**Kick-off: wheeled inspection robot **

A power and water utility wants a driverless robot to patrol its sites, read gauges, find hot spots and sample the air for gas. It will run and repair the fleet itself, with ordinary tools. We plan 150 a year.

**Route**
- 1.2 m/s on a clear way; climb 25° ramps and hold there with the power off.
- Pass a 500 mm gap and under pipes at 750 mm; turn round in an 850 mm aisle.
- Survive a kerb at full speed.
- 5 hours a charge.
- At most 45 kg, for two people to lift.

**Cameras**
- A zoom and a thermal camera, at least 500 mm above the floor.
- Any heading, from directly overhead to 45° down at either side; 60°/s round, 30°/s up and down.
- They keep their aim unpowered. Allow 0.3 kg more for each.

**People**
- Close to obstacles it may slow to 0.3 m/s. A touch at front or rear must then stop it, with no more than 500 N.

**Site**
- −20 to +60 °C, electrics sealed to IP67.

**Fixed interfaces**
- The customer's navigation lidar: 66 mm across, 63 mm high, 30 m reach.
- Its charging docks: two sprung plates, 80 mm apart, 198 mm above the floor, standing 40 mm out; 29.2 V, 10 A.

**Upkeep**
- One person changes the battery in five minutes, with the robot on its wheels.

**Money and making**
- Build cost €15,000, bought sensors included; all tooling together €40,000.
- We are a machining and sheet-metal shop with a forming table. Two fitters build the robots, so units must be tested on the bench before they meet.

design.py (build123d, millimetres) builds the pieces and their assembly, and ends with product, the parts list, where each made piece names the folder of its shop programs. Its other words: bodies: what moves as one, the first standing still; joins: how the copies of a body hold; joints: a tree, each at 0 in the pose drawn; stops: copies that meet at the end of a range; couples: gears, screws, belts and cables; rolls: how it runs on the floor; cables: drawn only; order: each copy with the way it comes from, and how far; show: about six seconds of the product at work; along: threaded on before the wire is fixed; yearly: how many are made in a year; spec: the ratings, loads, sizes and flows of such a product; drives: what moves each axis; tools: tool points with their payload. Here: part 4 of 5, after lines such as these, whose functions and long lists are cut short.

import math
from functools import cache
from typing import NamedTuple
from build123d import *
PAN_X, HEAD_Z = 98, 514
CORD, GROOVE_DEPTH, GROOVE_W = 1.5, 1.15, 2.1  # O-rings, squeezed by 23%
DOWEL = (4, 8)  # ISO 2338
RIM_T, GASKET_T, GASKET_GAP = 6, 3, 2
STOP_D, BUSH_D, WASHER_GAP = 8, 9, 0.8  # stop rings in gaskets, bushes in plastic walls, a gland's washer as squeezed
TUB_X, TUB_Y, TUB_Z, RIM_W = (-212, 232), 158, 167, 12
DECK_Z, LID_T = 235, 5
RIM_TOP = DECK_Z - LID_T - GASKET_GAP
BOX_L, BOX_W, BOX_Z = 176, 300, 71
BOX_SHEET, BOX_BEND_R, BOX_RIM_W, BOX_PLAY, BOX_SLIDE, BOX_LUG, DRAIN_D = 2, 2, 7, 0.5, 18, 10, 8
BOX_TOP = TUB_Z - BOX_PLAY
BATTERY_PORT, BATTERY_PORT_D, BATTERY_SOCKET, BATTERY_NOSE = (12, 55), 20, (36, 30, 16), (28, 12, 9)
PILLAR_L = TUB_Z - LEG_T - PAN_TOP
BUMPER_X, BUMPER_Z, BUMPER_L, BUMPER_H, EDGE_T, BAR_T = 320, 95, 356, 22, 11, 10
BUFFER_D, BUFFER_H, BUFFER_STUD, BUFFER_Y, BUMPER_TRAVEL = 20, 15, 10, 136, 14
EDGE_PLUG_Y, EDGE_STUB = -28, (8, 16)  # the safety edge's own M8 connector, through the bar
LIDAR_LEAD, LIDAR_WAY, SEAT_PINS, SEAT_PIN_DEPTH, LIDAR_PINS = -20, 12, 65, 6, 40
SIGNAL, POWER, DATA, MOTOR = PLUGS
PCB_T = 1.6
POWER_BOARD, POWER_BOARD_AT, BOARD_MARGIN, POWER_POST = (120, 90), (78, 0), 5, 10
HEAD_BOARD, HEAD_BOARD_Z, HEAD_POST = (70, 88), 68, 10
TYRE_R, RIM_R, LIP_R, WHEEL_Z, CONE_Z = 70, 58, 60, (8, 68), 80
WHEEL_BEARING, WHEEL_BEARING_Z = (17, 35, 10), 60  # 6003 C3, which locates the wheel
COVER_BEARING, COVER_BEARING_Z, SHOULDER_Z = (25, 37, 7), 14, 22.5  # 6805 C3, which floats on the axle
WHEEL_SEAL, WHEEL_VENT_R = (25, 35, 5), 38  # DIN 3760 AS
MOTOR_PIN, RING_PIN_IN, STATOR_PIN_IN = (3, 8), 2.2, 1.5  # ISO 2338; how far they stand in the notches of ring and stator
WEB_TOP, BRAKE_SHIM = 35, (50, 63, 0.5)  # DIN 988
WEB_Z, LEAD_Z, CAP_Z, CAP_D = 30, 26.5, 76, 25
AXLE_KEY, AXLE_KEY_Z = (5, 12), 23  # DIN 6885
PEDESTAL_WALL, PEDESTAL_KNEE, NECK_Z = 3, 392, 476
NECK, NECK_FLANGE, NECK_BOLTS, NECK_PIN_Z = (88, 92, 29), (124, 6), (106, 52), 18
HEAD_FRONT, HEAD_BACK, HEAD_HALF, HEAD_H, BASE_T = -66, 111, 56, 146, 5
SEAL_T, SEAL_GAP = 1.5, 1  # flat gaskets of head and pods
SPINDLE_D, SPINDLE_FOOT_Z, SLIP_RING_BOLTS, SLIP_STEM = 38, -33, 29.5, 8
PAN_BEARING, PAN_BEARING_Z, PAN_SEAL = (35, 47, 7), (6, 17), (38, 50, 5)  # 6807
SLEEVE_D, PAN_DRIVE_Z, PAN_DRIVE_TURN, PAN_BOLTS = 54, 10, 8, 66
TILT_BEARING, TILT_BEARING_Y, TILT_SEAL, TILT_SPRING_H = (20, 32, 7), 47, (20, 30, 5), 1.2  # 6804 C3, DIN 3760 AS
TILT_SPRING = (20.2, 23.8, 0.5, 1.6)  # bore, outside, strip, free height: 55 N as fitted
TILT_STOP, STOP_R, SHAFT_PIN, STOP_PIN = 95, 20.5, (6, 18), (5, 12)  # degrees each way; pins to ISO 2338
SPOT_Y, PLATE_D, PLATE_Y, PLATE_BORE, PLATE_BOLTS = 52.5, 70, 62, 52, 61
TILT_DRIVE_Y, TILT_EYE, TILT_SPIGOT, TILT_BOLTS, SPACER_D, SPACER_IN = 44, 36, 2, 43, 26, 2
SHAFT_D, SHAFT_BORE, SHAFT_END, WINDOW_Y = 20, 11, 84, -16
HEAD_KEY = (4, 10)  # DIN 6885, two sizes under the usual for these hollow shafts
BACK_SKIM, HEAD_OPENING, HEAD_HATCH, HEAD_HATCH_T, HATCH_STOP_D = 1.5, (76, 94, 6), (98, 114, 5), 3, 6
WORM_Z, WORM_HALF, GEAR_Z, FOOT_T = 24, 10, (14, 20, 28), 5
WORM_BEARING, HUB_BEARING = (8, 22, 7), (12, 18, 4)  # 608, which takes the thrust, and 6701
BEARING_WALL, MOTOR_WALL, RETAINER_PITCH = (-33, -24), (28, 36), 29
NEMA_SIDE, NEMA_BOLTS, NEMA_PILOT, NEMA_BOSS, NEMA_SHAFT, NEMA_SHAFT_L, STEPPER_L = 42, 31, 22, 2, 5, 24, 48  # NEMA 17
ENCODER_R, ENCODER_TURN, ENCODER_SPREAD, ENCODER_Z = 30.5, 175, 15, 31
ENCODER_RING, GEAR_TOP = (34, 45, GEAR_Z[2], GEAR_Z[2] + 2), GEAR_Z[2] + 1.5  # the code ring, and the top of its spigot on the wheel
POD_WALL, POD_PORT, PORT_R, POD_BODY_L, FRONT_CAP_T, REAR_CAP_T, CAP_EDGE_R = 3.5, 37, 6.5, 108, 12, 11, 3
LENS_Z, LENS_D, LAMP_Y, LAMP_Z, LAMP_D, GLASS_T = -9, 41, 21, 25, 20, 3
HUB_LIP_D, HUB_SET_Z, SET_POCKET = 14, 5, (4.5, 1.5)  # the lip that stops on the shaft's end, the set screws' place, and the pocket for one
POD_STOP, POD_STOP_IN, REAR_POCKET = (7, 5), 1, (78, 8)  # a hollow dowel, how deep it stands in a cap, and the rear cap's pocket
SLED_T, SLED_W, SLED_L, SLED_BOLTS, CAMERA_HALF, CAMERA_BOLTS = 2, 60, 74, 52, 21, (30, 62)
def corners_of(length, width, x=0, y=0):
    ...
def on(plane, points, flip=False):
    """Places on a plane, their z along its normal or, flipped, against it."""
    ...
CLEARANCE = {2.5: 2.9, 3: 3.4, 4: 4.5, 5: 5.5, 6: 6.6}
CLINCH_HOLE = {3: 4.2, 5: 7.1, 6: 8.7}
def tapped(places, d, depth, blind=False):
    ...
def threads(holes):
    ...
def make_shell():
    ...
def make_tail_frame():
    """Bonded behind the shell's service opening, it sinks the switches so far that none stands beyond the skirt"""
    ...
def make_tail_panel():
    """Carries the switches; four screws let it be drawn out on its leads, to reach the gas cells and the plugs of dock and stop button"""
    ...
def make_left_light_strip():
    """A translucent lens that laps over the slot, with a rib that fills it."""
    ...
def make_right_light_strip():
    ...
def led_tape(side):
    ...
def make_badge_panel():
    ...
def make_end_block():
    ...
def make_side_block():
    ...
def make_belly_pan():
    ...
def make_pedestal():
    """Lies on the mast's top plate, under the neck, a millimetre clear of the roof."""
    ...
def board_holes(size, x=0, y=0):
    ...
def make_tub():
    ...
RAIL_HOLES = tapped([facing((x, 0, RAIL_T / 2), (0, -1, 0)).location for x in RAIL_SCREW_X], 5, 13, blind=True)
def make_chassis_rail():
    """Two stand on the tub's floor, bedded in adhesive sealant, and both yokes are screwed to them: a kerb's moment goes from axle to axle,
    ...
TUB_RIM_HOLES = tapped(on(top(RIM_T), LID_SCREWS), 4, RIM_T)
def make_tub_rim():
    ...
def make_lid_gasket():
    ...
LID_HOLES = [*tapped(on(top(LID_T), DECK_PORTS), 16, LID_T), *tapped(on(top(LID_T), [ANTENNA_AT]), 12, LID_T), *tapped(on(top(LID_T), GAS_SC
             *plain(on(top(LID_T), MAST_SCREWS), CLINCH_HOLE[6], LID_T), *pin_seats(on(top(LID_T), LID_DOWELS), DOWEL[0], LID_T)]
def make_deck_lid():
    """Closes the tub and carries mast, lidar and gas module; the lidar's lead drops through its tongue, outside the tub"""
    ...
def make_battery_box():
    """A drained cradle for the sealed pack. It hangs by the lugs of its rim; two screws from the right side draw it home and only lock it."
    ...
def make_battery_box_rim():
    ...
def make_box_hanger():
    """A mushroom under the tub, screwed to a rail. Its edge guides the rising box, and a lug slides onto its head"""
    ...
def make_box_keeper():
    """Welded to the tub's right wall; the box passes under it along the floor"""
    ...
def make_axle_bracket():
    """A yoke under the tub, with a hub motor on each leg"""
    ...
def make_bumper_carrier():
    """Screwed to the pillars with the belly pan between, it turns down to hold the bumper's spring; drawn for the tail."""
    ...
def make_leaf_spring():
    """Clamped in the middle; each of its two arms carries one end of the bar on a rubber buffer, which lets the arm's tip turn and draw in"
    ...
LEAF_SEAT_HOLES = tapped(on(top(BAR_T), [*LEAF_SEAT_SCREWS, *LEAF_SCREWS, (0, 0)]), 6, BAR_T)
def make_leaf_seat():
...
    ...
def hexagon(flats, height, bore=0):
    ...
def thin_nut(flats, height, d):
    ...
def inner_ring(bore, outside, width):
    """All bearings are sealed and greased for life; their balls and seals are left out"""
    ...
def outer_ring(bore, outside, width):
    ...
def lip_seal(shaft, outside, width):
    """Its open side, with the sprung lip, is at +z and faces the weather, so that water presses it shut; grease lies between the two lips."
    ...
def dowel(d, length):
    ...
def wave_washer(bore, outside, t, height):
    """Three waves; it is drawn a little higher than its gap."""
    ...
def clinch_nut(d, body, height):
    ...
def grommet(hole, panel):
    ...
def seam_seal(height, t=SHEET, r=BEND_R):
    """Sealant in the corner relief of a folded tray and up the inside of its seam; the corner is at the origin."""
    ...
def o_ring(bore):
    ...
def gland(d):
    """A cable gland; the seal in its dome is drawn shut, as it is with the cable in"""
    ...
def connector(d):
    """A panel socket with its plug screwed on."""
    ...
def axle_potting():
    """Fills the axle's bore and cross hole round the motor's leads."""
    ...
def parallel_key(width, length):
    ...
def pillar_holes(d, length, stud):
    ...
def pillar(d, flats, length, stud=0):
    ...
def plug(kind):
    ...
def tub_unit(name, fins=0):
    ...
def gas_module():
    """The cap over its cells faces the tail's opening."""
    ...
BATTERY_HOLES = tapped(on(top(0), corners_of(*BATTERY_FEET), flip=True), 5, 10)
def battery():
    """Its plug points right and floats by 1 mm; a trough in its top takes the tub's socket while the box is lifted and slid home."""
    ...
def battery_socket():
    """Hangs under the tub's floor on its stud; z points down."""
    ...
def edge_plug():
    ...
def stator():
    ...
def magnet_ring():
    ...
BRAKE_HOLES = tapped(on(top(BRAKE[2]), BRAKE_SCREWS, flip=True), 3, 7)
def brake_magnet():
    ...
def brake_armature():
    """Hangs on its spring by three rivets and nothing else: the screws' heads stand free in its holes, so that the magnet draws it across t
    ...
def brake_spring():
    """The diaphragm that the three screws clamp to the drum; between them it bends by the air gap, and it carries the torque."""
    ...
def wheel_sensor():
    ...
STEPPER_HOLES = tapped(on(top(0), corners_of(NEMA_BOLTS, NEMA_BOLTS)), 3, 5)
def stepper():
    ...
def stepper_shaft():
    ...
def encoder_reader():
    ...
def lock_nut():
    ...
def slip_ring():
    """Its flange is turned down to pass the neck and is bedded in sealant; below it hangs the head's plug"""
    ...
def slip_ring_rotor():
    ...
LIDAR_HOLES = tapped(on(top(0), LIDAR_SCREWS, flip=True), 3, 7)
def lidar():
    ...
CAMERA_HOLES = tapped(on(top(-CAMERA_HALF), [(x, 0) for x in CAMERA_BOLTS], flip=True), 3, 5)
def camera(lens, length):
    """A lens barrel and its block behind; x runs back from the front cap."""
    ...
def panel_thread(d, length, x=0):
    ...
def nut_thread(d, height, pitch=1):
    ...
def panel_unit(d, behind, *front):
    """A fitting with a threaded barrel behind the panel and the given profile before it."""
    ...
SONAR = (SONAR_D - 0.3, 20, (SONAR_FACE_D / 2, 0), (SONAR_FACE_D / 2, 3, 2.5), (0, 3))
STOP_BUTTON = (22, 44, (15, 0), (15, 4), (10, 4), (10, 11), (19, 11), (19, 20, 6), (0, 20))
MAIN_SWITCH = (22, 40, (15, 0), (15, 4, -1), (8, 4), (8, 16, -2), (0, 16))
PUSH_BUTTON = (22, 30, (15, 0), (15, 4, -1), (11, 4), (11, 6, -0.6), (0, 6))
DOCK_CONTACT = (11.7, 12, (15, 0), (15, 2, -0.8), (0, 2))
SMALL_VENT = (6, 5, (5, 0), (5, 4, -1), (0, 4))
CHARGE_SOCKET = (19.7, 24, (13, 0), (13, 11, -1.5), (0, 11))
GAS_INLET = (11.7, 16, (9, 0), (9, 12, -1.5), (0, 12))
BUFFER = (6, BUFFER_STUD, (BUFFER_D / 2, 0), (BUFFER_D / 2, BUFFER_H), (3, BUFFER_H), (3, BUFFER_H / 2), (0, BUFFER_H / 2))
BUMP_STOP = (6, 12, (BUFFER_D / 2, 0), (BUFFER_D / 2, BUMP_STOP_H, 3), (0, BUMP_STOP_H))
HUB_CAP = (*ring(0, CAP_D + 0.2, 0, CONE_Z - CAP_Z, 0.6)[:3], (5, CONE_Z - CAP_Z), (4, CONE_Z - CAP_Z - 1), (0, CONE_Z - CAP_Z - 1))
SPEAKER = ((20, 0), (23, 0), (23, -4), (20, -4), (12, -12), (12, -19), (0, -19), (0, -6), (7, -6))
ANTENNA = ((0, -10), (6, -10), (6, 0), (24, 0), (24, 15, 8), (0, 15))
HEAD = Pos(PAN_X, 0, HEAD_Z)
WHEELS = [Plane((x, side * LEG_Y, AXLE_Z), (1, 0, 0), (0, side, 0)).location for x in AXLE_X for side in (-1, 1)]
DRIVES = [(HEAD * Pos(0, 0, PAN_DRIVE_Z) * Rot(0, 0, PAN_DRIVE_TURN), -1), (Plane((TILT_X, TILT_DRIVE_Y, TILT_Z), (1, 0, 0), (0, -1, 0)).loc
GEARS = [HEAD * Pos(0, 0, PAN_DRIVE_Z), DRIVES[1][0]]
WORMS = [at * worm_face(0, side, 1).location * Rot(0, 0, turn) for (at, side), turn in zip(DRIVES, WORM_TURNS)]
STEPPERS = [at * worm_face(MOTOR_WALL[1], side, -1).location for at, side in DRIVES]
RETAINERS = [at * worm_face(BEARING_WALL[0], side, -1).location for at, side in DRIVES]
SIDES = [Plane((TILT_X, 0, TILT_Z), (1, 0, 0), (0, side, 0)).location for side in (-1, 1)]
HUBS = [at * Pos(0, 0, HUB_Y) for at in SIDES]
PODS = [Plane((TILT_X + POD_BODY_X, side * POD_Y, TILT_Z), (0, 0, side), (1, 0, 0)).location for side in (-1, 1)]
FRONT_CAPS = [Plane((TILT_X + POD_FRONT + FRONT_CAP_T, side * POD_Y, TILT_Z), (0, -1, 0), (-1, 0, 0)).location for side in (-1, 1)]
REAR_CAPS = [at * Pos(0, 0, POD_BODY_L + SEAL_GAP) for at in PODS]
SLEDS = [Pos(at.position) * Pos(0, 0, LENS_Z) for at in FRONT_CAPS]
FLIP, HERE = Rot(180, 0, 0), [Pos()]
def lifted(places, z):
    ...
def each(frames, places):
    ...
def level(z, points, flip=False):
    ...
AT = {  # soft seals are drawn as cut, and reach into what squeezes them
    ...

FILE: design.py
    "Cover ring": lifted(WHEELS, COVER_Z + GROOVE_W / 2), "Cover screw": each(WHEELS, level(WHEEL_Z[0], COVER_SCREWS, True)), "End washer": lifted(WHEELS, OUTER_BEARING_TOP), "End screw": lifted(WHEELS, OUTER_BEARING_TOP + 2), "Hub cap": lifted(WHEELS, CAP_Z),
    # neck and pan axis
    "Neck": [Pos(PAN_X, 0, NECK_Z)], "Neck screw": level(NECK_Z + NECK_FLANGE[1], corners_of(*NECK_BOLTS, PAN_X)), "Spindle screw": [Pos(PAN_X, 0, NECK_Z) * h.at * Pos(0, 0, -h.counterbore[1]) for h in NECK_HOLES[4:]],
    **{name: [HEAD] for name in ("Pan spindle", "Pan sleeve", "Head base", "Head housing")}, "Slip ring rotor": [HEAD * Rot(0, 0, PAN_DRIVE_TURN)],
    "Pan seal": [HEAD * Pos(0, 0, PAN_SEAL[2]) * FLIP], "Sleeve ring": lifted([HEAD], BASE_T - GROOVE_DEPTH / 2), **{name: [HEAD * Pos(0, 0, z) for z in PAN_BEARING_Z] for name in ("Pan bearing inner", "Pan bearing outer")},
    "Lock nut": [HEAD * Pos(0, 0, NUT_Z)], "Pan screw": each([HEAD], level(0, PAN_SCREWS, True)), "Pan spacer": lifted([HEAD], LOWER_TOP), "Neck key": [HEAD * NECK_KEY_AT],
    "Slip ring": [HEAD * Pos(0, 0, SPINDLE_FOOT_Z)], "Slip ring screw": each([HEAD], level(SPINDLE_FOOT_Z - 2.5, SLIP_RING_SCREWS, True)),
    "Slip ring arm": [DRIVES[0][0] * Pos(0, 0, MOTOR_WALL_TOP)], "Arm screw": each([DRIVES[0][0]], level(MOTOR_WALL_TOP + SLED_T, FORK_SCREWS)),
    "Head key": [HEAD * SPINDLE_KEY_AT] + each(SIDES[1:], TILT_KEY_AT),
    "Head gasket": [HEAD * Pos(0, 0, BASE_T)], "Head stop": each([HEAD], level(BASE_T, HOOD_SCREWS)), "Housing screw": each([HEAD], level(0, HOOD_SCREWS, True)),
    "Hatch gasket": [HEAD * BACK_FACE.location], "Hatch stop": each([HEAD], on(BACK_FACE, HEAD_HATCH_SCREWS)), "Head hatch": [HEAD * BACK_FACE.offset(SEAL_GAP).location],
    "Hatch screw": each([HEAD], on(HATCH_FACE, HEAD_HATCH_SCREWS)), "Head vent": [HEAD * HATCH_FACE.location], "Head board post": each([HEAD], on(BOARD_PLANE, board_holes(HEAD_BOARD))),
    "Head board": [HEAD * BOARD_PLANE.offset(HEAD_POST).location], "Head board screw": each([HEAD], on(BOARD_PLANE.offset(HEAD_POST + PCB_T), board_holes(HEAD_BOARD))),
    # worm drives, pan first
    "Pan bracket": [DRIVES[0][0]], "Tilt bracket": [DRIVES[1][0]], "Worm wheel": GEARS, "Encoder ring": GEARS, "Worm": WORMS, "Worm set screw": [at * WORM_SCREW_AT * Pos(0, 0, -0.8) for at in WORMS],
    "Stepper": STEPPERS, "Stepper shaft": [at * Pos(0, 0, MOTOR_WALL[1]) * Rot(0, 0, -90) * FLIP for at in WORMS],
    "Stepper screw": each(STEPPERS, level(MOTOR_WALL[1] - MOTOR_WALL[0], corners_of(NEMA_BOLTS, NEMA_BOLTS))),
    **{name: lifted(RETAINERS, -WORM_BEARING[2]) for name in ("Worm bearing inner", "Worm bearing outer")}, **{name: lifted(WORMS, HUB_BEARING_X) for name in ("Hub bearing inner", "Hub bearing outer")},
    "Bearing retainer": RETAINERS, "Retainer screw": each(RETAINERS, level(SLED_T, RETAINER_SCREWS)), "Worm nut": RETAINERS,
    "Encoder pillar": [at * p for at, side in DRIVES for p in level(FOOT_T, encoder_posts(side))], "Encoder screw": [at * p for at, side in DRIVES for p in level(ENCODER_Z + PCB_T, encoder_posts(side))],
    "Encoder reader": [at * Pos(0, 0, ENCODER_Z) * Rot(0, 0, side * ENCODER_TURN) for at, side in DRIVES],
    # tilt axis and pods, left first
    "End plate": SIDES[:1], "Drive end plate": SIDES[1:], "Plate ring": lifted(SIDES, sum(PLATE_GROOVE[1:]) / 2), "Tilt seal": lifted(SIDES, TILT_SEAT_Y + 0.5),
    **{name: lifted(SIDES, TILT_BEARING_Y) for name in ("Tilt bearing inner", "Tilt bearing outer")},
    "Plate screw": each(SIDES, level(PLATE_Y, PLATE_SCREWS)), "Drive screw": each(SIDES[1:], level(PLATE_Y, drive_screws(TILT_BOLTS, -1))),
    "Tilt shaft": SIDES[1:], "Tilt spacer": lifted(SIDES[1:], SPACER_Y), "Tilt spring": lifted(SIDES[:1], TILT_BEARING_Y - (TILT_SPRING_H + TILT_SPRING[3]) / 2),
    "Shaft pin": lifted([SIDES[1] * SHAFT_PIN_AT], (SHAFT_BORE + 1) / 2 - COLLAR_R), "Stop pin": each(SIDES[:1], level(STOP_PIN_Y, STOP_PINS)),
    "Pod hub": HUBS, "Hub screw": each(PODS, on(POD_SIDE, HUB_SCREWS)), "Hub set screw": each(HUBS, [at * Pos(0, 0, -deep) for at, deep in zip(HUB_SET_AT, (2 + SET_POCKET[1], 2 - 0.4 * HEAD_KEY[0]))]),
    "Pod ring": lifted(SIDES, POD_RING_Y), "Pod stop": each(PODS, level(STOP_SUNK - POD_STOP[1], POD_SCREWS) + level(POD_BODY_L - STOP_SUNK, POD_SCREWS)),
    "Pod body": PODS, "Pod gasket": each(PODS, [Pos(0, 0, z) for z in (-SEAL_T, POD_BODY_L)]),
    "Camera cap": FRONT_CAPS[:1], "Thermal cap": FRONT_CAPS[1:], "Rear cap": REAR_CAPS,
    "Pod screw": each(REAR_CAPS, level(REAR_CAP_T - REAR_SEAT, POD_SCREWS)),
    "Camera window": [FRONT_CAPS[0] * Pos(0, LENS_Z, FRONT_CAP_T - GLASS_T)], "Thermal window": [FRONT_CAPS[1] * Pos(0, LENS_Z, FRONT_CAP_T - GLASS_T)],
    "Lamp window": each(FRONT_CAPS[:1], level(FRONT_CAP_T - GLASS_T, LAMPS)), "Lamp": each(FRONT_CAPS[:1], level(0, LAMPS)),
    "Camera sled": SLEDS, "Sled screw": each(FRONT_CAPS, level(-SLED_T, SLED_SCREWS, True)), "Zoom camera": SLEDS[:1], "Thermal camera": SLEDS[1:],
    "Camera screw": each(SLEDS, level(-CAMERA_HALF - SLED_T, [(x, 0) for x in CAMERA_BOLTS], True))}


def placed(name, piece):
    return [at * piece for at in AT[name]]


if __name__ == "__main__":
    assembly = Compound(children=[
        *placed("Shell", make_shell()),  # Shell
        *placed("Belly pan", make_belly_pan()),  # Belly pan
        *placed("Pedestal", make_pedestal()),  # Pedestal
        *placed("Badge panel", make_badge_panel()),  # Badge panel
        *placed("Tail frame", make_tail_frame()),  # Tail frame
        *placed("Tail panel", make_tail_panel()),  # Tail panel
        *placed("End block", make_end_block()),  # End block
        *placed("Side block", make_side_block()),  # Side block
        *placed("Left light strip", make_left_light_strip()),  # Left light strip
        *placed("Right light strip", make_right_light_strip()),  # Right light strip
        *placed("Tub", make_tub()),  # Tub
        *placed("Tub rim", make_tub_rim()),  # Tub rim
        *placed("Lid gasket", make_lid_gasket()),  # Lid gasket
        *placed("Deck lid", make_deck_lid()),  # Deck lid
        *placed("Battery box", make_battery_box()),  # Battery box
        *placed("Battery box rim", make_battery_box_rim()),  # Battery box rim
        *placed("Box hanger", make_box_hanger()),  # Box hanger
        *placed("Box keeper", make_box_keeper()),  # Box keeper
        *placed("Chassis rail", make_chassis_rail()),  # Chassis rail
        *placed("Axle bracket", make_axle_bracket()),  # Axle bracket
        *placed("Bumper carrier", make_bumper_carrier()),  # Bumper carrier
        *placed("Leaf spring", make_leaf_spring()),  # Leaf spring
        *placed("Leaf seat", make_leaf_seat()),  # Leaf seat
        *placed("Bumper bar", make_bumper_bar()),  # Bumper bar
        *placed("Mast foot", make_mast_foot()),  # Mast foot
        *placed("Mast tube", make_mast_tube()),  # Mast tube
        *placed("Mast top", make_mast_top()),  # Mast top
        *placed("Lidar seat", make_lidar_seat()),  # Lidar seat
        *placed("Power board", make_power_board()),  # Power board
        *placed("Head board", make_head_board()),  # Head board
        *placed("Axle", make_axle()),  # Axle
        *placed("Stator carrier", make_stator_carrier()),  # Stator carrier
        *placed("Axle spacer", make_axle_spacer()),  # Axle spacer
        *placed("Bearing plate", make_bearing_plate()),  # Bearing plate
        *placed("Inner cover", make_inner_cover()),  # Inner cover
        *placed("Wheel drum", make_wheel_drum()),  # Wheel drum
        *placed("Tyre", make_tyre()),  # Tyre
        *placed("Neck", make_neck()),  # Neck
        *placed("Pan spindle", make_pan_spindle()),  # Pan spindle
        *placed("Pan sleeve", make_pan_sleeve()),  # Pan sleeve
        *placed("Pan spacer", make_pan_spacer()),  # Pan spacer
        *placed("Head base", make_head_base()),  # Head base
        *placed("Head gasket", make_head_gasket()),  # Head gasket
        *placed("Head housing", make_head_housing()),  # Head housing
        *placed("Head hatch", make_head_hatch()),  # Head hatch
        *placed("Hatch gasket", make_hatch_gasket()),  # Hatch gasket
        *placed("Slip ring arm", make_slip_ring_arm()),  # Slip ring arm
        *placed("Bearing retainer", make_bearing_retainer()),  # Bearing retainer
        *placed("Pan bracket", make_pan_bracket()),  # Pan bracket
        *placed("Tilt bracket", make_tilt_bracket()),  # Tilt bracket
        *placed("Worm", make_worm()),  # Worm
        *placed("Worm wheel", make_worm_wheel()),  # Worm wheel
        *placed("End plate", make_end_plate()),  # End plate
        *placed("Drive end plate", make_drive_end_plate()),  # Drive end plate
        *placed("Tilt shaft", make_tilt_shaft()),  # Tilt shaft
        *placed("Tilt spacer", make_tilt_spacer()),  # Tilt spacer
        *placed("Pod hub", make_pod_hub()),  # Pod hub
        *placed("Pod body", make_pod_body()),  # Pod body
        *placed("Pod gasket", make_pod_gasket()),  # Pod gasket
        *placed("Camera cap", make_camera_cap()),  # Camera cap
        *placed("Thermal cap", make_thermal_cap()),  # Thermal cap
        *placed("Rear cap", make_rear_cap()),  # Rear cap
        *placed("Camera sled", make_camera_sled()),  # Camera sled
        *placed("Left LED tape", led_tape(-1)),  # Left LED tape
        *placed("Right LED tape", led_tape(1)),  # Right LED tape
        *placed("Block insert", tube(5, 6, -8, 0)),  # Block insert
        *placed("Shell screw", button_screw(5, 10)),  # Shell screw
        *placed("Loudspeaker", turned(*SPEAKER)),  # Loudspeaker
        *placed("Ultrasonic sensor", panel_unit(*SONAR)),  # Ultrasonic sensor
        *placed("Sensor nut", tube(SONAR[0], 26, 0, 4)),  # Sensor nut
        *placed("Panel insert", tube(4, 5, -6, 0)),  # Panel insert
        *placed("Panel screw", button_screw(4, 8)),  # Panel screw
        *placed("Stop button", panel_unit(*STOP_BUTTON)),  # Stop button
        *placed("Main switch", panel_unit(*MAIN_SWITCH)),  # Main switch
        *placed("Reset button", panel_unit(*PUSH_BUTTON)),  # Reset button
        *placed("Release button", panel_unit(*PUSH_BUTTON)),  # Release button
        *placed("Charging socket", panel_unit(*CHARGE_SOCKET)),  # Charging socket
        *placed("Gas inlet", panel_unit(*GAS_INLET)),  # Gas inlet
        *placed("Switch nut", hexagon(28, 4, 22)),  # Switch nut
        *placed("Stop nut", hexagon(28, 4, 22)),  # Stop nut
        *placed("Socket nut", hexagon(25, 4, CHARGE_SOCKET[0])),  # Socket nut
        *placed("Inlet nut", hexagon(16, 4, GAS_INLET[0])),  # Inlet nut
        *placed("Dock contact", panel_unit(*DOCK_CONTACT)),  # Dock contact
        *placed("Dock nut", hexagon(16, 4, DOCK_CONTACT[0])),  # Dock nut
        *placed("Lid screw", button_screw(4, 12)),  # Lid screw
        *placed("Box screw", button_screw(5, 12)),  # Box screw
        *placed("Hanger screw", button_screw(5, 25)),  # Hanger screw
        *placed("Box post", tube(5, CLINCH_HOLE[5], 0, TUB_Y - BOX_W / 2 + BOX_SHEET)),  # Box post
        *placed("Battery socket", battery_socket()),  # Battery socket
        *placed("Battery washer", tube(BATTERY_PORT_D, 26, 0, 1)),  # Battery washer
        *placed("Battery nut", thin_nut(24, 4, BATTERY_PORT_D)),  # Battery nut
        *placed("Lid stop", tube(4.2, STOP_D, 0, GASKET_GAP)),  # Lid stop
        *placed("Battery", battery()),  # Battery
        *placed("Battery screw", button_screw(5, 10)),  # Battery screw
        *placed("Bracket screw", cap_screw(5, 20)),  # Bracket screw
        *placed("Pan bush", tube(CLEARANCE[6], BUSH_D, 0, 3.5)),  # Pan bush
        *placed("Pedestal bush", tube(CLEARANCE[6], BUSH_D, 0, PEDESTAL_WALL)),  # Pedestal bush
        *placed("Pan pillar", pillar(6, 13, PILLAR_L)),  # Pan pillar
        *placed("Pillar screw", button_screw(6, 20)),  # Pillar screw
        *placed("Carrier screw", button_screw(6, 20)),  # Carrier screw
        *placed("Safety edge", safety_edge()),  # Safety edge
        *placed("Edge plug", edge_plug()),  # Edge plug
        *placed("Buffer", panel_unit(*BUFFER)),  # Buffer

        *placed("Bump stop", panel_unit(*BUMP_STOP)),  # Bump stop
        *placed("Buffer screw", button_screw(6, 10)),  # Buffer screw
        *placed("Leaf screw", button_screw(6, 12)),  # Leaf screw
        *placed("Leaf seat screw", cap_screw(6, 14)),  # Leaf seat screw
        *placed("Tub gland", gland(12)),  # Tub gland
        *placed("Tub vent", panel_unit(12, 9, (8.5, 0), (8.5, 7, -1), (0, 7))),  # Tub vent
        *placed("Gland nut", thin_nut(15, 3, 12)),  # Gland nut
        *placed("Deck gland", gland(16)),  # Deck gland
        *placed("Wheel socket", connector(12)),  # Wheel socket
        *placed("Lidar socket", connector(12)),  # Lidar socket
        *placed("Deck socket", connector(16)),  # Deck socket
        *placed("Tub washer", tube(12, 17, 0, 1)),  # Tub washer
        *placed("Small deck washer", tube(12, 17, 0, 1)),  # Small deck washer
        *placed("Deck washer", tube(16, 21, 0, 1)),  # Deck washer
        *placed("Antenna", turned(*ANTENNA)),  # Antenna
        *placed("Gas module", gas_module()),  # Gas module
        *placed("Gas screw", button_screw(3, 6)),  # Gas screw
        *placed("Mast nut", clinch_nut(6, 11, 4)),  # Mast nut
        *placed("Mast screw", cap_screw(6, 16)),  # Mast screw
        *placed("Dowel pin", dowel(*DOWEL)),  # Dowel pin
        *placed("Seat screw", button_screw(4, 12)),  # Seat screw
        *placed("Lidar", lidar()),  # Lidar
        *placed("Lidar screw", cap_screw(3, 10)),  # Lidar screw
        *placed("Motor driver", tub_unit("Motor driver", 9)),  # Motor driver
        *placed("Computer", tub_unit("Computer", 13)),  # Computer
        *placed("Router", tub_unit("Router")),  # Router
        *placed("Inertial sensor", tub_unit("Inertial sensor")),  # Inertial sensor
        *placed("Fuse block", tub_unit("Fuse block")),  # Fuse block
        *placed("Contactor", tub_unit("Contactor", 1)),  # Contactor
        *placed("Brake converter", tub_unit("Brake converter", 5)),  # Brake converter
        *placed("Safety relay", tub_unit("Safety relay")),  # Safety relay
        *placed("Unit stud", turned((0, 0), (1.5, 0), (1.5, 8, -0.36), (0, 8))),  # Unit stud
        *placed("Unit nut", thin_nut(5.5, 2.4, 3)),  # Unit nut
        *placed("Signal plug", plug(SIGNAL)),  # Signal plug
        *placed("Power plug", plug(POWER)),  # Power plug
        *placed("Data plug", plug(DATA)),  # Data plug
        *placed("Motor plug", plug(MOTOR)),  # Motor plug
        *placed("Power board post", tube(3, CLINCH_HOLE[3], 0, POWER_POST)),  # Power board post
        *placed("Power board screw", button_screw(3, 6)),  # Power board screw
        *placed("Stator", stator()),  # Stator
        *placed("Magnet ring", magnet_ring()),  # Magnet ring
        *placed("Stator pin", dowel(*MOTOR_PIN)),  # Stator pin
        *placed("Ring pin", dowel(*MOTOR_PIN)),  # Ring pin
        *placed("Brake shim", tube(*BRAKE_SHIM[:2], 0, BRAKE_SHIM[2])),  # Brake shim
        *placed("Brake magnet", brake_magnet()),  # Brake magnet
        *placed("Brake armature", brake_armature()),  # Brake armature
        *placed("Brake spring", brake_spring()),  # Brake spring
        *placed("Wheel sensor", wheel_sensor()),  # Wheel sensor
        *placed("Sensor ring", tube(COVER_BOSS_D + 0.05, 52, COVER_SPIGOT_Z, INNER_BEARING_TOP, 0.3)),  # Sensor ring
        *placed("Axle screw", cap_screw(5, 14)),  # Axle screw
        *placed("Axle key", parallel_key(*AXLE_KEY)),  # Axle key
        *placed("Wheel seal", lip_seal(*WHEEL_SEAL)),  # Wheel seal
        *placed("Wheel bearing inner", inner_ring(*WHEEL_BEARING)),  # Wheel bearing inner
        *placed("Wheel bearing outer", outer_ring(*WHEEL_BEARING)),  # Wheel bearing outer
        *placed("Cover bearing inner", inner_ring(*COVER_BEARING)),  # Cover bearing inner
        *placed("Cover bearing outer", outer_ring(*COVER_BEARING)),  # Cover bearing outer
        *placed("Wheel vent", panel_unit(*SMALL_VENT)),  # Wheel vent
        *placed("Brake screw", flat_screw(3, 10)),  # Brake screw
        *placed("Armature screw", button_screw(3, 8)),  # Armature screw
        *placed("Sensor screw", button_screw(3, 6)),  # Sensor screw
        *placed("Cover screw", flat_screw(3, 10)),  # Cover screw
        *placed("End washer", tube(CLEARANCE[6], 22, 0, 2)),  # End washer
        *placed("End screw", button_screw(6, 12)),  # End screw
        *placed("Hub cap", turned(*HUB_CAP)),  # Hub cap
        *placed("Axle potting", axle_potting()),  # Axle potting
        *placed("Cover ring", o_ring(101.5)),  # Cover ring
        *placed("Neck screw", flat_screw(6, 16)),  # Neck screw
        *placed("Spindle screw", cap_screw(6, 25)),  # Spindle screw
        *placed("Pan seal", lip_seal(*PAN_SEAL)),  # Pan seal
        *placed("Pan bearing inner", inner_ring(*PAN_BEARING)),  # Pan bearing inner
        *placed("Pan bearing outer", outer_ring(*PAN_BEARING)),  # Pan bearing outer
        *placed("Lock nut", lock_nut()),  # Lock nut
        *placed("Pan screw", flat_screw(4, 16)),  # Pan screw
        *placed("Head vent", panel_unit(*SMALL_VENT)),  # Head vent
        *placed("Slip ring", slip_ring()),  # Slip ring
        *placed("Slip ring rotor", slip_ring_rotor()),  # Slip ring rotor
        *placed("Slip ring screw", cap_screw(2.5, 6)),  # Slip ring screw
        *placed("Arm screw", button_screw(3, 6)),  # Arm screw
        *placed("Head key", parallel_key(*HEAD_KEY)),  # Head key
        *placed("Neck key", parallel_key(*HEAD_KEY)),  # Neck key
        *placed("Housing screw", flat_screw(4, 16)),  # Housing screw
        *placed("Sleeve ring", o_ring(SLEEVE_D)),  # Sleeve ring
        *placed("Head stop", tube(4.2, STOP_D, 0, SEAL_GAP)),  # Head stop
        *placed("Hatch stop", tube(3.2, HATCH_STOP_D, 0, SEAL_GAP)),  # Hatch stop
        *placed("Hatch screw", button_screw(3, 10)),  # Hatch screw
        *placed("Pod stop", tube(5.2, POD_STOP[0], 0, POD_STOP[1], 0.3)),  # Pod stop
        *placed("Pod ring", o_ring(17)),  # Pod ring
        *placed("Head board post", tube(3, CLINCH_HOLE[3], 0, HEAD_POST)),  # Head board post
        *placed("Head board screw", button_screw(3, 6)),  # Head board screw
        *placed("Encoder ring", tube(*ENCODER_RING)),  # Encoder ring
        *placed("Worm set screw", set_screw(3, 4)),  # Worm set screw
        *placed("Stepper", stepper()),  # Stepper
        *placed("Stepper shaft", stepper_shaft()),  # Stepper shaft
        *placed("Stepper screw", cap_screw(3, 12)),  # Stepper screw
        *placed("Worm bearing inner", inner_ring(*WORM_BEARING)),  # Worm bearing inner
        *placed("Worm bearing outer", outer_ring(*WORM_BEARING)),  # Worm bearing outer
        *placed("Hub bearing inner", inner_ring(*HUB_BEARING)),  # Hub bearing inner
        *placed("Hub bearing outer", outer_ring(*HUB_BEARING)),  # Hub bearing outer
        *placed("Retainer screw", button_screw(3, 8)),  # Retainer screw
        *placed("Worm nut", thin_nut(13, 4, 8)),  # Worm nut
        *placed("Encoder pillar", pillar(3, 5, ENCODER_Z - FOOT_T, 5)),  # Encoder pillar
        *placed("Encoder screw", button_screw(3, 6)),  # Encoder screw
        *placed("Encoder reader", encoder_reader()),  # Encoder reader
        *placed("Plate ring", o_ring(49.5)),  # Plate ring
        *placed("Tilt seal", lip_seal(*TILT_SEAL)),  # Tilt seal
        *placed("Tilt bearing inner", inner_ring(*TILT_BEARING)),  # Tilt bearing inner
        *placed("Tilt bearing outer", outer_ring(*TILT_BEARING)),  # Tilt bearing outer
        *placed("Tilt spring", wave_washer(*TILT_SPRING)),  # Tilt spring
        *placed("Shaft pin", dowel(*SHAFT_PIN)),  # Shaft pin
        *placed("Stop pin", dowel(*STOP_PIN)),  # Stop pin
        *placed("Plate screw", flat_screw(3, 14)),  # Plate screw
        *placed("Drive screw", flat_screw(4, 25)),  # Drive screw
        *placed("Hub screw", flat_screw(4, 12)),  # Hub screw
        *placed("Hub set screw", set_screw(4, 10)),  # Hub set screw
        *placed("Tub seam", seam_seal(RIM_TOP - RIM_T - TUB_Z)),  # Tub seam
        *placed("Box seam", seam_seal(BOX_TOP - RIM_T - BOX_Z, BOX_SHEET, BOX_BEND_R)),  # Box seam
        *placed("Lid grommet", grommet(LIDAR_WAY, LID_T)),  # Lid grommet
        *placed("Pod screw", cap_screw(5, 120)),  # Pod screw
        *placed("Camera window", tube(0, LENS_D, 0, GLASS_T)),  # Camera window
        *placed("Thermal window", tube(0, LENS_D, 0, GLASS_T)),  # Thermal window
        *placed("Lamp window", tube(0, LAMP_D, 0, GLASS_T)),  # Lamp window
        *placed("Lamp", tube(0, LAMP_D - GLASS_LAP - 0.1, 0, 8, 0.4)),  # Lamp
        *placed("Sled screw", button_screw(3, 6)),  # Sled screw
        *placed("Zoom camera", camera(34, 80)),  # Zoom camera
        *placed("Thermal camera", camera(32, 70)),  # Thermal camera
        *placed("Camera screw", button_screw(3, 6)),  # Camera screw
    ])


# ================================================================ Product
WHITE, DARK, BLACK, BRIGHT = "#e9e9e7 paint", "#2f3335 paint", "#17181a paint", "anodised aluminium"
SHEET_ALLOY, BAR_ALLOY, STAINLESS = "aluminium 5052-H32", "aluminium 6061-T6", "stainless steel 303"
SPONGE = ("foam", "black rubber")  # closed-cell silicone sponge, squeezed by a third against metal stops
MADE = {  # material, finish, tapped holes
    "Shell": ("ASA", WHITE), "Belly pan": ("ASA", "#d6d6d4 plastic"), "Pedestal": ("ASA", WHITE), "Badge panel": ("PA12", WHITE), "End block": ("PA12", "white plastic"), "Side block": ("PA12", "white plastic"),
    "Left light strip": ("PA12", "#ffffff plastic"), "Right light strip": ("PA12", "#ffffff plastic"), "Tail frame": ("PA12", "white plastic"), "Tail panel": (SHEET_ALLOY, WHITE),
    "Tub": (SHEET_ALLOY, DARK), "Tub rim": (SHEET_ALLOY, DARK, TUB_RIM_HOLES), "Lid gasket": SPONGE, "Deck lid": (BAR_ALLOY, BRIGHT, LID_HOLES),
    "Battery box": (SHEET_ALLOY, DARK), "Battery box rim": (SHEET_ALLOY, DARK), "Box hanger": (BAR_ALLOY, BRIGHT), "Box keeper": (SHEET_ALLOY, DARK), "Chassis rail": (BAR_ALLOY, "aluminium", RAIL_HOLES),
    "Axle bracket": (SHEET_ALLOY, BLACK), "Bumper carrier": (SHEET_ALLOY, DARK), "Leaf spring": ("spring steel", BLACK), "Leaf seat": (BAR_ALLOY, BLACK, LEAF_SEAT_HOLES),
    "Bumper bar": (BAR_ALLOY, BLACK, BAR_HOLES), "Mast foot": (SHEET_ALLOY, BRIGHT), "Mast tube": (BAR_ALLOY, BRIGHT), "Mast top": (SHEET_ALLOY, BRIGHT, MAST_TOP_HOLES), "Lidar seat": (BAR_ALLOY, "#f6f6f6 paint", SEAT_HOLES),
    "Power board": ("FR4", "green"), "Head board": ("FR4", "green"),
    "Axle": (STAINLESS, "stainless steel", AXLE_HOLES), "Stator carrier": (BAR_ALLOY, "aluminium", STATOR_CARRIER_HOLES), "Axle spacer": (BAR_ALLOY, "aluminium"), "Inner cover": (BAR_ALLOY, BLACK, INNER_COVER_HOLES),
    "Bearing plate": ("stainless steel 304", "stainless steel"), "Wheel drum": (BAR_ALLOY, "#202124 paint", DRUM_HOLES), "Tyre": ("rubber NR", "black rubber"),
    "Neck": (BAR_ALLOY, WHITE), "Pan spindle": (STAINLESS, "blackened steel", SPINDLE_HOLES), "Pan sleeve": (BAR_ALLOY, BRIGHT), "Pan spacer": (BAR_ALLOY, "aluminium"), "Head base": (BAR_ALLOY, "#77787a paint"), "Head gasket": SPONGE,
    "Head housing": ("aluminium A356", WHITE, HOOD_HOLES), "Head hatch": (SHEET_ALLOY, WHITE, HEAD_HATCH_HOLES), "Hatch gasket": SPONGE, "Slip ring arm": (SHEET_ALLOY, "aluminium"), "Bearing retainer": (SHEET_ALLOY, "aluminium"),
    "Pan bracket": (BAR_ALLOY, "aluminium", bracket_holes(PAN_BOLTS, -1)), "Tilt bracket": (BAR_ALLOY, "aluminium", bracket_holes(TILT_BOLTS, 1)),
    "Worm": ("alloy steel 42CrMo4", "steel", WORM_HOLES), "Worm wheel": ("phosphor bronze", "bronze"),
    "End plate": (BAR_ALLOY, WHITE), "Drive end plate": (BAR_ALLOY, WHITE), "Tilt shaft": (STAINLESS, "stainless steel"), "Tilt spacer": (BAR_ALLOY, "aluminium"), "Pod hub": (BAR_ALLOY, BRIGHT, POD_HUB_HOLES),
    "Pod body": ("aluminium 6063-T6", WHITE), "Pod gasket": (SPONGE[0], "#d9d9d7 rubber"), "Camera cap": (BAR_ALLOY, WHITE, FRONT_CAP_HOLES), "Thermal cap": (BAR_ALLOY, WHITE, FRONT_CAP_HOLES), "Rear cap": (BAR_ALLOY, WHITE),
    "Camera sled": (SHEET_ALLOY, "aluminium")}
# Every screw, nut and pressed-in fastener is set in thread-locking sealant, which also shuts the tapped holes in sealed walls
STANDARD = {
    "BEARING 6003": ["Wheel bearing inner", "Wheel bearing outer"], "BEARING 6805": ["Cover bearing inner", "Cover bearing outer"], "BEARING 608": ["Worm bearing inner", "Worm bearing outer"],
    "BEARING 6804": ["Tilt bearing inner", "Tilt bearing outer"], "CLINCH M6": ["Mast nut"], "GLAND M12": ["Tub gland"], "GLAND M16": ["Deck gland"], "INSERT M4x6": ["Panel insert"], "INSERT M5x8": ["Block insert"],
    "ISO10642 M3x10": ["Brake screw", "Cover screw"], "ISO10642 M3x14": ["Plate screw"], "ISO10642 M4x12 sealing screw with O-ring": ["Hub screw"],
    "ISO10642 M4x16": ["Housing screw"], "ISO10642 M4x16 sealing screw with O-ring": ["Pan screw"], "ISO10642 M4x25 sealing screw with O-ring": ["Drive screw"], "ISO10642 M6x16": ["Neck screw"],
    "ISO2338 3x8": ["Stator pin", "Ring pin"], "ISO2338 4x8": ["Dowel pin"], "ISO2338 5x12": ["Stop pin"], "ISO2338 6x18": ["Shaft pin"], "ISO4026 M3x4": ["Worm set screw"], "ISO4026 M4x10": ["Hub set screw"], "ISO4035 M8": ["Worm nut"],
    "ISO4762 M2.5x6": ["Slip ring screw"], "ISO4762 M3x10": ["Lidar screw"], "ISO4762 M3x12": ["Stepper screw"], "ISO4762 M5x14": ["Axle screw"], "ISO4762 M5x120": ["Pod screw"],
    "ISO4032 M3": ["Unit nut"], "ISO4762 M5x20": ["Bracket screw"], "ISO4762 M6x14": ["Leaf seat screw"], "ISO4762 M6x16": ["Mast screw"], "ISO4762 M6x25": ["Spindle screw"],
    "ISO7380 M3x6": ["Gas screw", "Power board screw", "Sensor screw", "Arm screw", "Head board screw", "Encoder screw", "Sled screw", "Camera screw"],
    "ISO7380 M3x8": ["Retainer screw", "Armature screw"], "ISO7380 M3x10": ["Hatch screw"], "ISO7380 M4x8": ["Panel screw"], "ISO7380 M4x12": ["Lid screw"],
    "ISO7380 M4x12 sealing screw with O-ring": ["Seat screw"], "ISO7380 M5x10": ["Shell screw", "Battery screw"], "ISO7380 M5x12": ["Box screw"], "ISO7380 M5x25": ["Hanger screw"],
    "ISO7380 M6x10": ["Buffer screw"], "ISO7380 M6x12": ["End screw", "Leaf screw"], "ISO7380 M6x20": ["Carrier screw"], "ISO7380 M6x20 sealing screw with O-ring": ["Pillar screw"],
    "ORING 101.5x1.5": ["Cover ring"], "ORING 17x1.5": ["Pod ring"], "ORING 49.5x1.5": ["Plate ring"], "ORING 54x1.5": ["Sleeve ring"], "STANDOFF M3x10": ["Power board post", "Head board post"], "STANDOFF M5x10": ["Box post"], "STUD M3x8": ["Unit stud"]}


def unit(what, grams, finish="black plastic", material="PA6", **more):
    return {"bought": what, "grams": grams, "finish": finish, "material": material, **more}


def stud(d, length, pitch):
    return [{"male": True, "d": d, "pitch": pitch, "from": [0, 0, 0], "to": [0, 0, -length]}]


STEEL = "mild steel S235"
HUB_MOTOR = "frameless outer-rotor servo motor 104 x 42, 24 V 115 W, 6.6 N m, 12 at the peak, with Hall sensors, thermistor and key notches"
HUB_BRAKE, HUB_ENCODER = "permanent-magnet power-off brake 63 x 23, 7 N m, 24 V 12 W", "magnetic ring encoder, 4096 counts, 5 V"
STEPPER_MOTOR, HEAD_ENCODER = "stepper motor NEMA 17 x 48, shaft 5 x 24, 0.55 N m, 24 V 1.5 A", "absolute ring encoder, 14 bit, 3.3 V"
SLIP_RING, PAN_BEARINGS, HUB_BEARINGS = "sealed capsule slip ring 22 mm with plug, 2 data pairs and 6 x 2 A", "ball bearing 6807-2RS 35 x 47 x 7", "ball bearing 6701-2RS 12 x 18 x 4"
BOUGHT = {
    "Stator": unit(HUB_MOTOR, 965, "copper", STEEL), "Magnet ring": unit(HUB_MOTOR, 480, "steel", STEEL),
    "Brake magnet": unit(HUB_BRAKE, 325, "zinc steel", STEEL, threads=threads(BRAKE_HOLES)), "Brake armature": unit(HUB_BRAKE, 60, "steel", STEEL),
    "Brake spring": unit(HUB_BRAKE, 4, "steel", "spring steel"), "Brake shim": unit("shim ring DIN 988 50 x 63 x 0.5, chosen from 0.1 to 1", 4.5, "steel", "steel DC01"),
    "Wheel sensor": unit("read head of " + HUB_ENCODER, 4, "green plastic"), "Sensor ring": unit("pole ring 44 x 52 x 6 for the wheel's encoder", 18),
    **{name: unit("double-lip shaft seal DIN 3760 AS {} x {} x {}, stainless spring".format(*size), grams, "black rubber", "rubber NBR") for name, size, grams in (
        ("Wheel seal", WHEEL_SEAL, 4), ("Tilt seal", TILT_SEAL, 3), ("Pan seal", PAN_SEAL, 6))},
    "Axle key": unit("parallel key DIN 6885 A 5 x 5 x 12", 2, "steel", "steel C45"), **{name: unit("parallel key DIN 6885 A 4 x 4 x 10", 1, "steel", "steel C45") for name in ("Head key", "Neck key")},
    "End washer": unit("washer DIN 440 6.6 x 22 x 2", 5, "stainless steel", "stainless steel 304"),
    "Pan bearing inner": unit(PAN_BEARINGS, 12, "steel", "bearing steel 100Cr6"), "Pan bearing outer": unit(PAN_BEARINGS, 17, "steel", "bearing steel 100Cr6"),
    "Hub bearing inner": unit(HUB_BEARINGS, 1.3, "steel", "bearing steel 100Cr6"), "Hub bearing outer": unit(HUB_BEARINGS, 1.8, "steel", "bearing steel 100Cr6"),
    "Lock nut": unit("lock nut KM4 M20 x 1", 19, "steel", STEEL, threads=nut_thread(SHAFT_D, 6)),
    "Stepper": unit(STEPPER_MOTOR, 350, "#26272a paint", STEEL, threads=threads(STEPPER_HOLES)), "Stepper shaft": unit(STEPPER_MOTOR, 10, "steel", STEEL),
    "Tilt spring": unit("wave washer 20.2 x 23.8 x 0.5, free height 1.6", 0.5, "steel", "spring steel", flexible=True),
    "Tub seam": unit("polyurethane seam sealant", 1, "dark grey rubber", "TPU"), "Box seam": unit("polyurethane seam sealant", 1, "dark grey rubber", "TPU"),
    "Lid grommet": unit("grommet for a 12 mm hole, 5 mm panel", 1, "black rubber", "rubber EPDM"),
    "Axle potting": unit("silicone potting compound", 2, "black rubber", "silicone"),
    "Hub cap": unit("rubber-coated end cover VK 25 x 4", 4, "black rubber", "rubber NBR"),
    "Buffer": unit("rubber-metal buffer 20 x 15, M6 male-female, 55 Shore A, 150 N/mm", 16, "black rubber", "rubber NR", threads=stud(6, BUFFER_STUD, 1) + threads(tapped([Pos(0, 0, BUFFER_H)], 6, BUFFER_H / 2))),
    "Bump stop": unit("rubber-metal stop 20 x 30 with stud M6, 70 Shore A", 17, "black rubber", "rubber NR", threads=stud(*BUMP_STOP[:2], 1)),
    **{name: unit(f"sealing washer {size} x 1", 0.2, "black rubber", "rubber EPDM") for name, size in (("Tub washer", "12 x 17"), ("Small deck washer", "12 x 17"), ("Deck washer", "16 x 21"), ("Battery washer", "20 x 26"))},
    **{name: unit(f"spacer ring {size}", grams, "stainless steel", "stainless steel 304") for name, size, grams in (
        ("Lid stop", "4.2 x 8 x 2", 0.6), ("Head stop", "4.2 x 8 x 1", 0.3), ("Hatch stop", "3.2 x 6 x 1", 0.2), ("Pod stop", "5.2 x 7 x 5", 0.7), ("Pan bush", "6.6 x 9 x 3.5", 0.8), ("Pedestal bush", "6.6 x 9 x 3", 0.7))},
    "Gland nut": unit("lock nut for glands M12 x 1.5", 2, "chrome", "brass C360", threads=nut_thread(12, 3, 1.5)),
    "Wheel socket": unit("panel socket M12 x 1.5 with plug for a hub motor, 3 x 12 A and 10 signals, IP67", 16, threads=stud(12, 8, 1.5)),
    "Deck socket": unit("panel socket M16 x 1.5 with coded plug, 8 poles of 5 A, IP67", 24, threads=stud(16, 8, 1.5)),
    "Lidar socket": unit("panel socket M12 x 1.5 with field-wireable plug, Ethernet and 12 V, IP67", 16, threads=stud(12, 8, 1.5)),
    "Edge plug": unit("angled cable plug M8, IP67", 6, threads=nut_thread(EDGE_STUB[0], EDGE_STUB[1] - BAR_T + 1)),
    "Battery socket": unit("blind-mate panel socket M20 x 1.5, 2 poles of 60 A and 4 signal pins, IP67", 28, threads=stud(BATTERY_PORT_D, 9, 1.5)),
    "Battery nut": unit("lock nut for glands M20 x 1.5", 6, "chrome", "brass C360", threads=nut_thread(BATTERY_PORT_D, 4, 1.5)),
    **{kind: unit(f"keyed latching plug, {what}", grams, finish) for kind, what, grams, finish in (
        (SIGNAL, "3 mm pitch, 5 A a pole", 1.5, "green plastic"), (POWER, "2 poles of 45 A and signal pins", 4, "#e0b400 plastic"), (DATA, "Ethernet, with boot", 3, "#9aa0a4 plastic"), (MOTOR, "3 poles of 15 A and 10 signals", 6, "black plastic"))},
    "Encoder reader": unit("read head of " + HEAD_ENCODER, 6, "green plastic"), "Encoder ring": unit("code ring 34 x 45 x 2 for the head's encoder", 9),
    "Encoder pillar": unit("hexagon spacer M3 x 26, male-female", 4, "brass", "brass C360", threads=threads(pillar_holes(3, ENCODER_Z - FOOT_T, 5)) + stud(3, 5, 0.5)),
    "Pan pillar": unit("hexagon spacer M6 x 37, female-female", 12, "aluminium", BAR_ALLOY, threads=threads(pillar_holes(6, PILLAR_L, 0))),
    "Slip ring": unit(SLIP_RING, 30), "Slip ring rotor": unit(SLIP_RING, 8),
    **{name: unit("membrane vent M6, IP67", 2, threads=stud(6, 5, 1)) for name in ("Head vent", "Wheel vent")}, "Tub vent": unit("membrane vent M12 x 1.5", 4, threads=stud(12, 9, 1.5)),
    "Battery": unit("LiFePO4 battery 25.6 V 30 Ah with protection, thermistor, heater and CAN charge gauge, in a sealed V0 case with floating blind-mate plug, IP67", 5700, "#27496d plastic", "PC-ABS V0", threads=threads(BATTERY_HOLES)),
    "Motor driver": unit("dual servo driver 24 V, 2 x 15 A, CAN, with safe torque off, brake switches on their own supply and braking resistor", 260, BLACK, BAR_ALLOY), "Computer": unit("fanless computer 9-36 V 25 W, for air at up to 85 C", 480, "#3c4043 paint", BAR_ALLOY),
    "Router": unit("4G and Wi-Fi router with Ethernet switch, two of its ports single-pair, 12 V 4 W, for air at up to 85 C", 130, "aluminium", BAR_ALLOY), "Inertial sensor": unit("inertial sensor, 9 axes, 5 V", 40, "#b5482a paint", BAR_ALLOY),
    "Fuse block": unit("self-resetting electronic fuse block 32 V with negative bus: 30 A drives, 10 A electronics, 5 A brakes, 2 x 15 A with diodes and a signal for charging", 100),
    "Brake converter": unit("potted buck-boost converter, 18-36 V to 24 V within 1%, 100 W, limited to 4.5 A, with leads", 110, "aluminium", BAR_ALLOY),
    "Contactor": unit("DC contactor 50 A with mirror contact and precharge resistor, coil 24 V with diode", 140),
    "Safety relay": unit("two-channel programmable safety relay 24 V, CAN: inputs for stop, reset, release, 2 edges and feedback; 4 prompt outputs of 2.5 A and 2 delayed; for air at up to 85 C", 160, "#e0b400 plastic"),
    "Gas module": unit("pumped gas sensor module CO, H2S, CH4, O2, with outlet filter, CAN, 12 V 3 W, IP67", 320, "#9aa0a4 plastic", "PC"), "Gas inlet": unit("bulkhead gas inlet M12 with filter", 8, "white plastic", threads=panel_thread(GAS_INLET[0], 16)),
    "Antenna": unit("puck antenna 4G and Wi-Fi, stud M12 x 1.5", 60, threads=stud(12, 10, 1.5)),
    "Lidar": unit("lidar, 32 lines, 30 m, 12 V 8 W, IP67", 300, "#47484a plastic", "PC", threads=threads(LIDAR_HOLES)),
    "Ultrasonic sensor": unit("ultrasonic sensor M22, 5 V, 3.3 V pulse output, IP67", 14, "#dcdcda plastic", threads=panel_thread(SONAR[0], 12)), "Sensor nut": unit("ring nut of the ultrasonic sensor", 1, threads=nut_thread(SONAR[0], 4)),
    "Loudspeaker": unit("waterproof loudspeaker 46 mm, 8 ohm 3 W", 35, material="ABS"),
    "Stop button": unit("emergency stop button 22 mm, 2 NC, 24 V, with plug, IP67", 45, "#c0281e plastic", threads=panel_thread(22, 12)), "Main switch": unit("main switch and circuit breaker 22 mm, 32 V DC 30 A, with plug, IP67", 50, threads=panel_thread(22, 12)),
    **{name: unit("push button 22 mm, 2 NO, 24 V 3 A, with plug, IP67", 20, finish, threads=panel_thread(22, 12)) for name, finish in (("Reset button", "#1f4fa0 plastic"), ("Release button", "#e0b400 plastic"))},
    "Dock contact": unit("charging contact 30 mm with stud M12 and blade terminal, nickel-plated, 29.2 V 10 A", 22, "chrome", "brass C360", threads=panel_thread(DOCK_CONTACT[0], 12)),
    "Dock nut": unit("ring nut M12 x 1", 1, threads=nut_thread(DOCK_CONTACT[0], 4)),
    **{name: unit("ring nut M22 x 1", 2, threads=nut_thread(22, 4)) for name in ("Switch nut", "Stop nut")},
    "Charging socket": unit("charging socket M20, 29.2 V 10 A, with cap and rear plug, IP67", 22, threads=panel_thread(CHARGE_SOCKET[0], 12)),
    "Socket nut": unit("ring nut M20 x 1", 2, threads=nut_thread(CHARGE_SOCKET[0], 4)), "Inlet nut": unit("ring nut M12 x 1", 1, threads=nut_thread(GAS_INLET[0], 4)),
    "Left LED tape": unit("potted LED tape 12 V 4 W, IP67", 14, "white plastic", "PVC"), "Right LED tape": unit("potted LED tape 12 V 4 W, IP67", 14, "white plastic", "PVC"),
    "Safety edge": unit("pressure-sensitive safety edge 22 x 11, self-adhesive, 8k2, 24 V, with M8 connector", 70, "black rubber", "rubber EPDM", threads=panel_thread(*EDGE_STUB, EDGE_PLUG_Y)),
    "Zoom camera": unit("zoom block camera 1080p, single-pair Ethernet, 12 V 4 W", 190, BLACK, BAR_ALLOY, threads=threads(CAMERA_HOLES)),
    "Thermal camera": unit("thermal camera core 640 x 512, single-pair Ethernet, 12 V 3 W", 160, BLACK, BAR_ALLOY, threads=threads(CAMERA_HOLES)),
    "Camera window": unit("coated window 41 x 3", 10, "#0c0c0e glass", "glass"), "Thermal window": unit("germanium window 41 x 3", 21, "#0c0c0e glass", "glass"),
    "Lamp window": unit("infrared filter window 20 x 3", 2, "#0c0c0e glass", "glass"), "Lamp": unit("LED lamp module 15 mm, 12 V 1 W", 4, "aluminium", BAR_ALLOY)}
PIECES = {name: {"folder": name.lower().replace(" ", "_"), "material": material, "finish": finish, **({"threads": threads(holes[0])} if holes else {})} for name, (material, finish, *holes) in MADE.items()}
PIECES["Pan spindle"]["threads"].append(SPINDLE_THREAD)
PIECES["Worm"]["threads"].append(WORM_THREAD)
PIECES |= {name: {"bought": size, **({"finish": "stainless steel"} if size[:3] == "ISO" else {})} for size, names in STANDARD.items() for name in names} | BOUGHT


def copies(*names, share=(0, 1)):
    """The copies of these pieces; share=(k, n) gives those of the k-th of n like groups."""
    k, n = share
    return [f"{name}-{i + 1}" for name in names for i in range(k * len(AT[name]) // n, (k + 1) * len(AT[name]) // n)]


def pairs(a, b, how):
    """Joins the copies of a, in their order, to the fewer copies of b."""
    return [[one, copies(b)[i * len(AT[b]) // len(AT[a])], how] for i, one in enumerate(copies(a))]


def axis_of(copy, sign=1):
    name, _, number = copy.rpartition("-")
    return [round(sign * v, 6) + 0.0 for v in AT[name][int(number) - 1].z_axis.direction]


def put(names, way, travel):
    return {"put": names, "from": list(way), "travel": travel}


def fit(*names, travel=30, sign=1, share=(0, 1)):
    """Steps that bring copies in along their own z, all that come the same way in one."""
    steps = []
    for name in names:
        ways = {}
        for copy in copies(name, share=share):
            ways.setdefault(tuple(axis_of(copy, sign)), []).append(copy)
        steps += [put(group, way, travel) for way, group in ways.items()]
    return steps


def first(copy):
    return {"put": [copy]}


def group(name, steps, way, travel):
    return [{"group": name, "steps": steps}, put(["@" + name], way, travel)]


def bearing(name, number, sign, travel=30):
    return put([f"{name} inner-{number}", f"{name} outer-{number}"], axis_of(f"{name} inner-{number}", sign), travel)


UP, DOWN, AHEAD, ASTERN = (0, 0, 1), (0, 0, -1), (-1, 0, 0), (1, 0, 0)

def wheel_steps(k):
    """The brake's gap is gauged on the open halves, from the spacer's end to the poles and from the 6003's inner ring to the armature; shims in steps of 0.1 set it within 0.05.
    The rotor is then closed over a guide pin in the axle's end, so that its magnets cannot pull it onto the stator."""
    n, one = k + 1, (k, 4)
    out = axis_of(f"Axle-{n}")
    cover = [first(f"Inner cover-{n}"), bearing("Cover bearing", n, 1), *fit("Sensor ring", "Cover ring", "Wheel seal", "Wheel vent", share=one)]
    stator_set = [first(f"Stator carrier-{n}"), *fit("Stator pin", "Brake shim", "Brake magnet", "Brake screw", travel=40, share=one), *fit("Stator", "Wheel sensor", travel=45, sign=-1, share=one), *fit("Sensor screw", share=one)]
    rotor = [first(f"Wheel drum-{n}"), bearing("Wheel bearing", n, -1, 70), *fit("Bearing plate", travel=70, sign=-1, share=one), put([f"Brake armature-{n}", f"Brake spring-{n}"], axis_of(f"Axle-{n}", -1), 70),
             *fit("Armature screw", travel=70, share=one), *fit("Magnet ring", travel=70, sign=-1, share=one), *fit("Ring pin", share=one), *fit("Tyre", travel=70, sign=-1, share=one)]
    steps = [first(f"Axle-{n}"), *group(f"cover {n}", cover, out, 80), *fit("Axle key", travel=10, share=one), *group(f"stator {n}", stator_set, out, 60),
             {"put": [f"Axle potting-{n}"], "in_place": "poured"}, *fit("Axle spacer", travel=40, share=one),
             *group(f"rotor {n}", rotor, out, 70), *fit("Cover screw", "End washer", "End screw", "Hub cap", share=one)]
    return [*group(f"wheel {n}", steps, out, 130), *fit("Axle screw", travel=20, share=one)]


def bumper_steps(k):
    n, one, out = k + 1, (k, 2), axis_of(f"Bumper bar-{k + 1}")
    bar = [first(f"Bumper bar-{n}"), *fit("Buffer", "Safety edge", share=one)]
    steps = [first(f"Leaf seat-{n}"), put([f"Leaf spring-{n}"], out, 30), *fit("Leaf screw", "Bump stop", share=one), *group(f"bar {n}", bar, out, 30), *fit("Buffer screw", share=one)]
    return [*group(f"bumper {n}", steps, out, 60), *fit("Leaf seat screw", travel=20, share=one), *fit("Edge plug", travel=8, share=one)]


def drive_steps(k, bracket):
    """The gearbox is built, and its mesh tried, on the bench."""
    n, one, (at, side) = k + 1, (k, 2), DRIVES[k]
    return [first(bracket), bearing("Worm bearing", n, 1), *fit("Bearing retainer", "Retainer screw", share=one),
            *group(f"worm {n}", [first(f"Worm-{n}"), bearing("Hub bearing", n, 1)], axis_of(f"Worm-{n}"), 80), *fit("Worm nut", share=one),
            put([f"Stepper-{n}", f"Stepper shaft-{n}"], axis_of(f"Worm-{n}"), 30), *fit("Stepper screw", travel=14, share=one), *fit("Worm set screw", travel=20, share=one),
            put([f"Worm wheel-{n}"], [round(-side * v, 6) for v in at.y_axis.direction], 70)]


def encoder_steps(k):
    return fit("Encoder ring", "Encoder pillar", "Encoder reader", "Encoder screw", share=(k, 2))


def end_plate_steps(k, plate, *more):
    steps = [first(plate), bearing("Tilt bearing", k + 1, -1), *fit("Tilt seal", share=(k, 2)), *fit("Plate ring", sign=-1, share=(k, 2)), *more]
    return [*group(f"end plate {k + 1}", steps, axis_of(plate), 60), *fit("Plate screw", share=(k, 2))]


def pod_steps(k, cap, window, sensor):
    n, one = k + 1, (k, 2)
    body = [first(f"Pod body-{n}"), put([f"Pod hub-{n}"], AHEAD, 90), *fit("Hub screw", share=one), put(copies("Pod stop", share=(2 * k, 4)), AHEAD, 10), put([f"Pod gasket-{2 * n - 1}"], AHEAD, 20),
            put(copies("Pod stop", share=(2 * k + 1, 4)), ASTERN, 10), put([f"Pod gasket-{2 * n}"], ASTERN, 20)]
    lamps = [*fit("Lamp window"), *fit("Lamp", sign=-1)] if k == 0 else []
    front = [first(cap), *fit(window), *lamps, put([f"Camera sled-{n}"], ASTERN, 20), *fit("Sled screw", share=one), put([sensor + "-1"], ASTERN, 90), *fit("Camera screw", share=one)]
    out = axis_of(f"Pod hub-{n}")
    return [*fit("Pod ring", travel=20, share=one), *group(f"pod {n}", body, out, 30), put([f"Head key-{4 - k}"], out, 14), *fit("Hub set screw", travel=60, share=one),
            *group(f"front {n}", front, AHEAD, 100), *fit("Rear cap", share=one), *fit("Pod screw", travel=130, share=one)]


# The tilt gearbox is set on the drive end plate's spigot and screwed fast before the shaft slides in; its wheel and keyway are seen through the open back.
HOUSING_STEPS = [
    first("Head housing-1"), *end_plate_steps(1, "Drive end plate-1"),
    {"group": "tilt drive", "steps": [*drive_steps(1, "Tilt bracket-1"), *fit("Tilt spacer"), *encoder_steps(1)]}, {"put": ["@tilt drive"], "path": [[0, -6, 0], [0, 0, -150]]}, *fit("Drive screw"),
    *group("tilt shaft", [first("Tilt shaft-1"), *fit("Head key", travel=10, share=(1, 4)), *fit("Shaft pin")], (0, -1, 0), 160), *fit("Tilt spring", travel=50),
    *end_plate_steps(0, "End plate-1", *fit("Stop pin", sign=-1)), *fit("Hatch gasket", "Hatch stop", travel=10)]
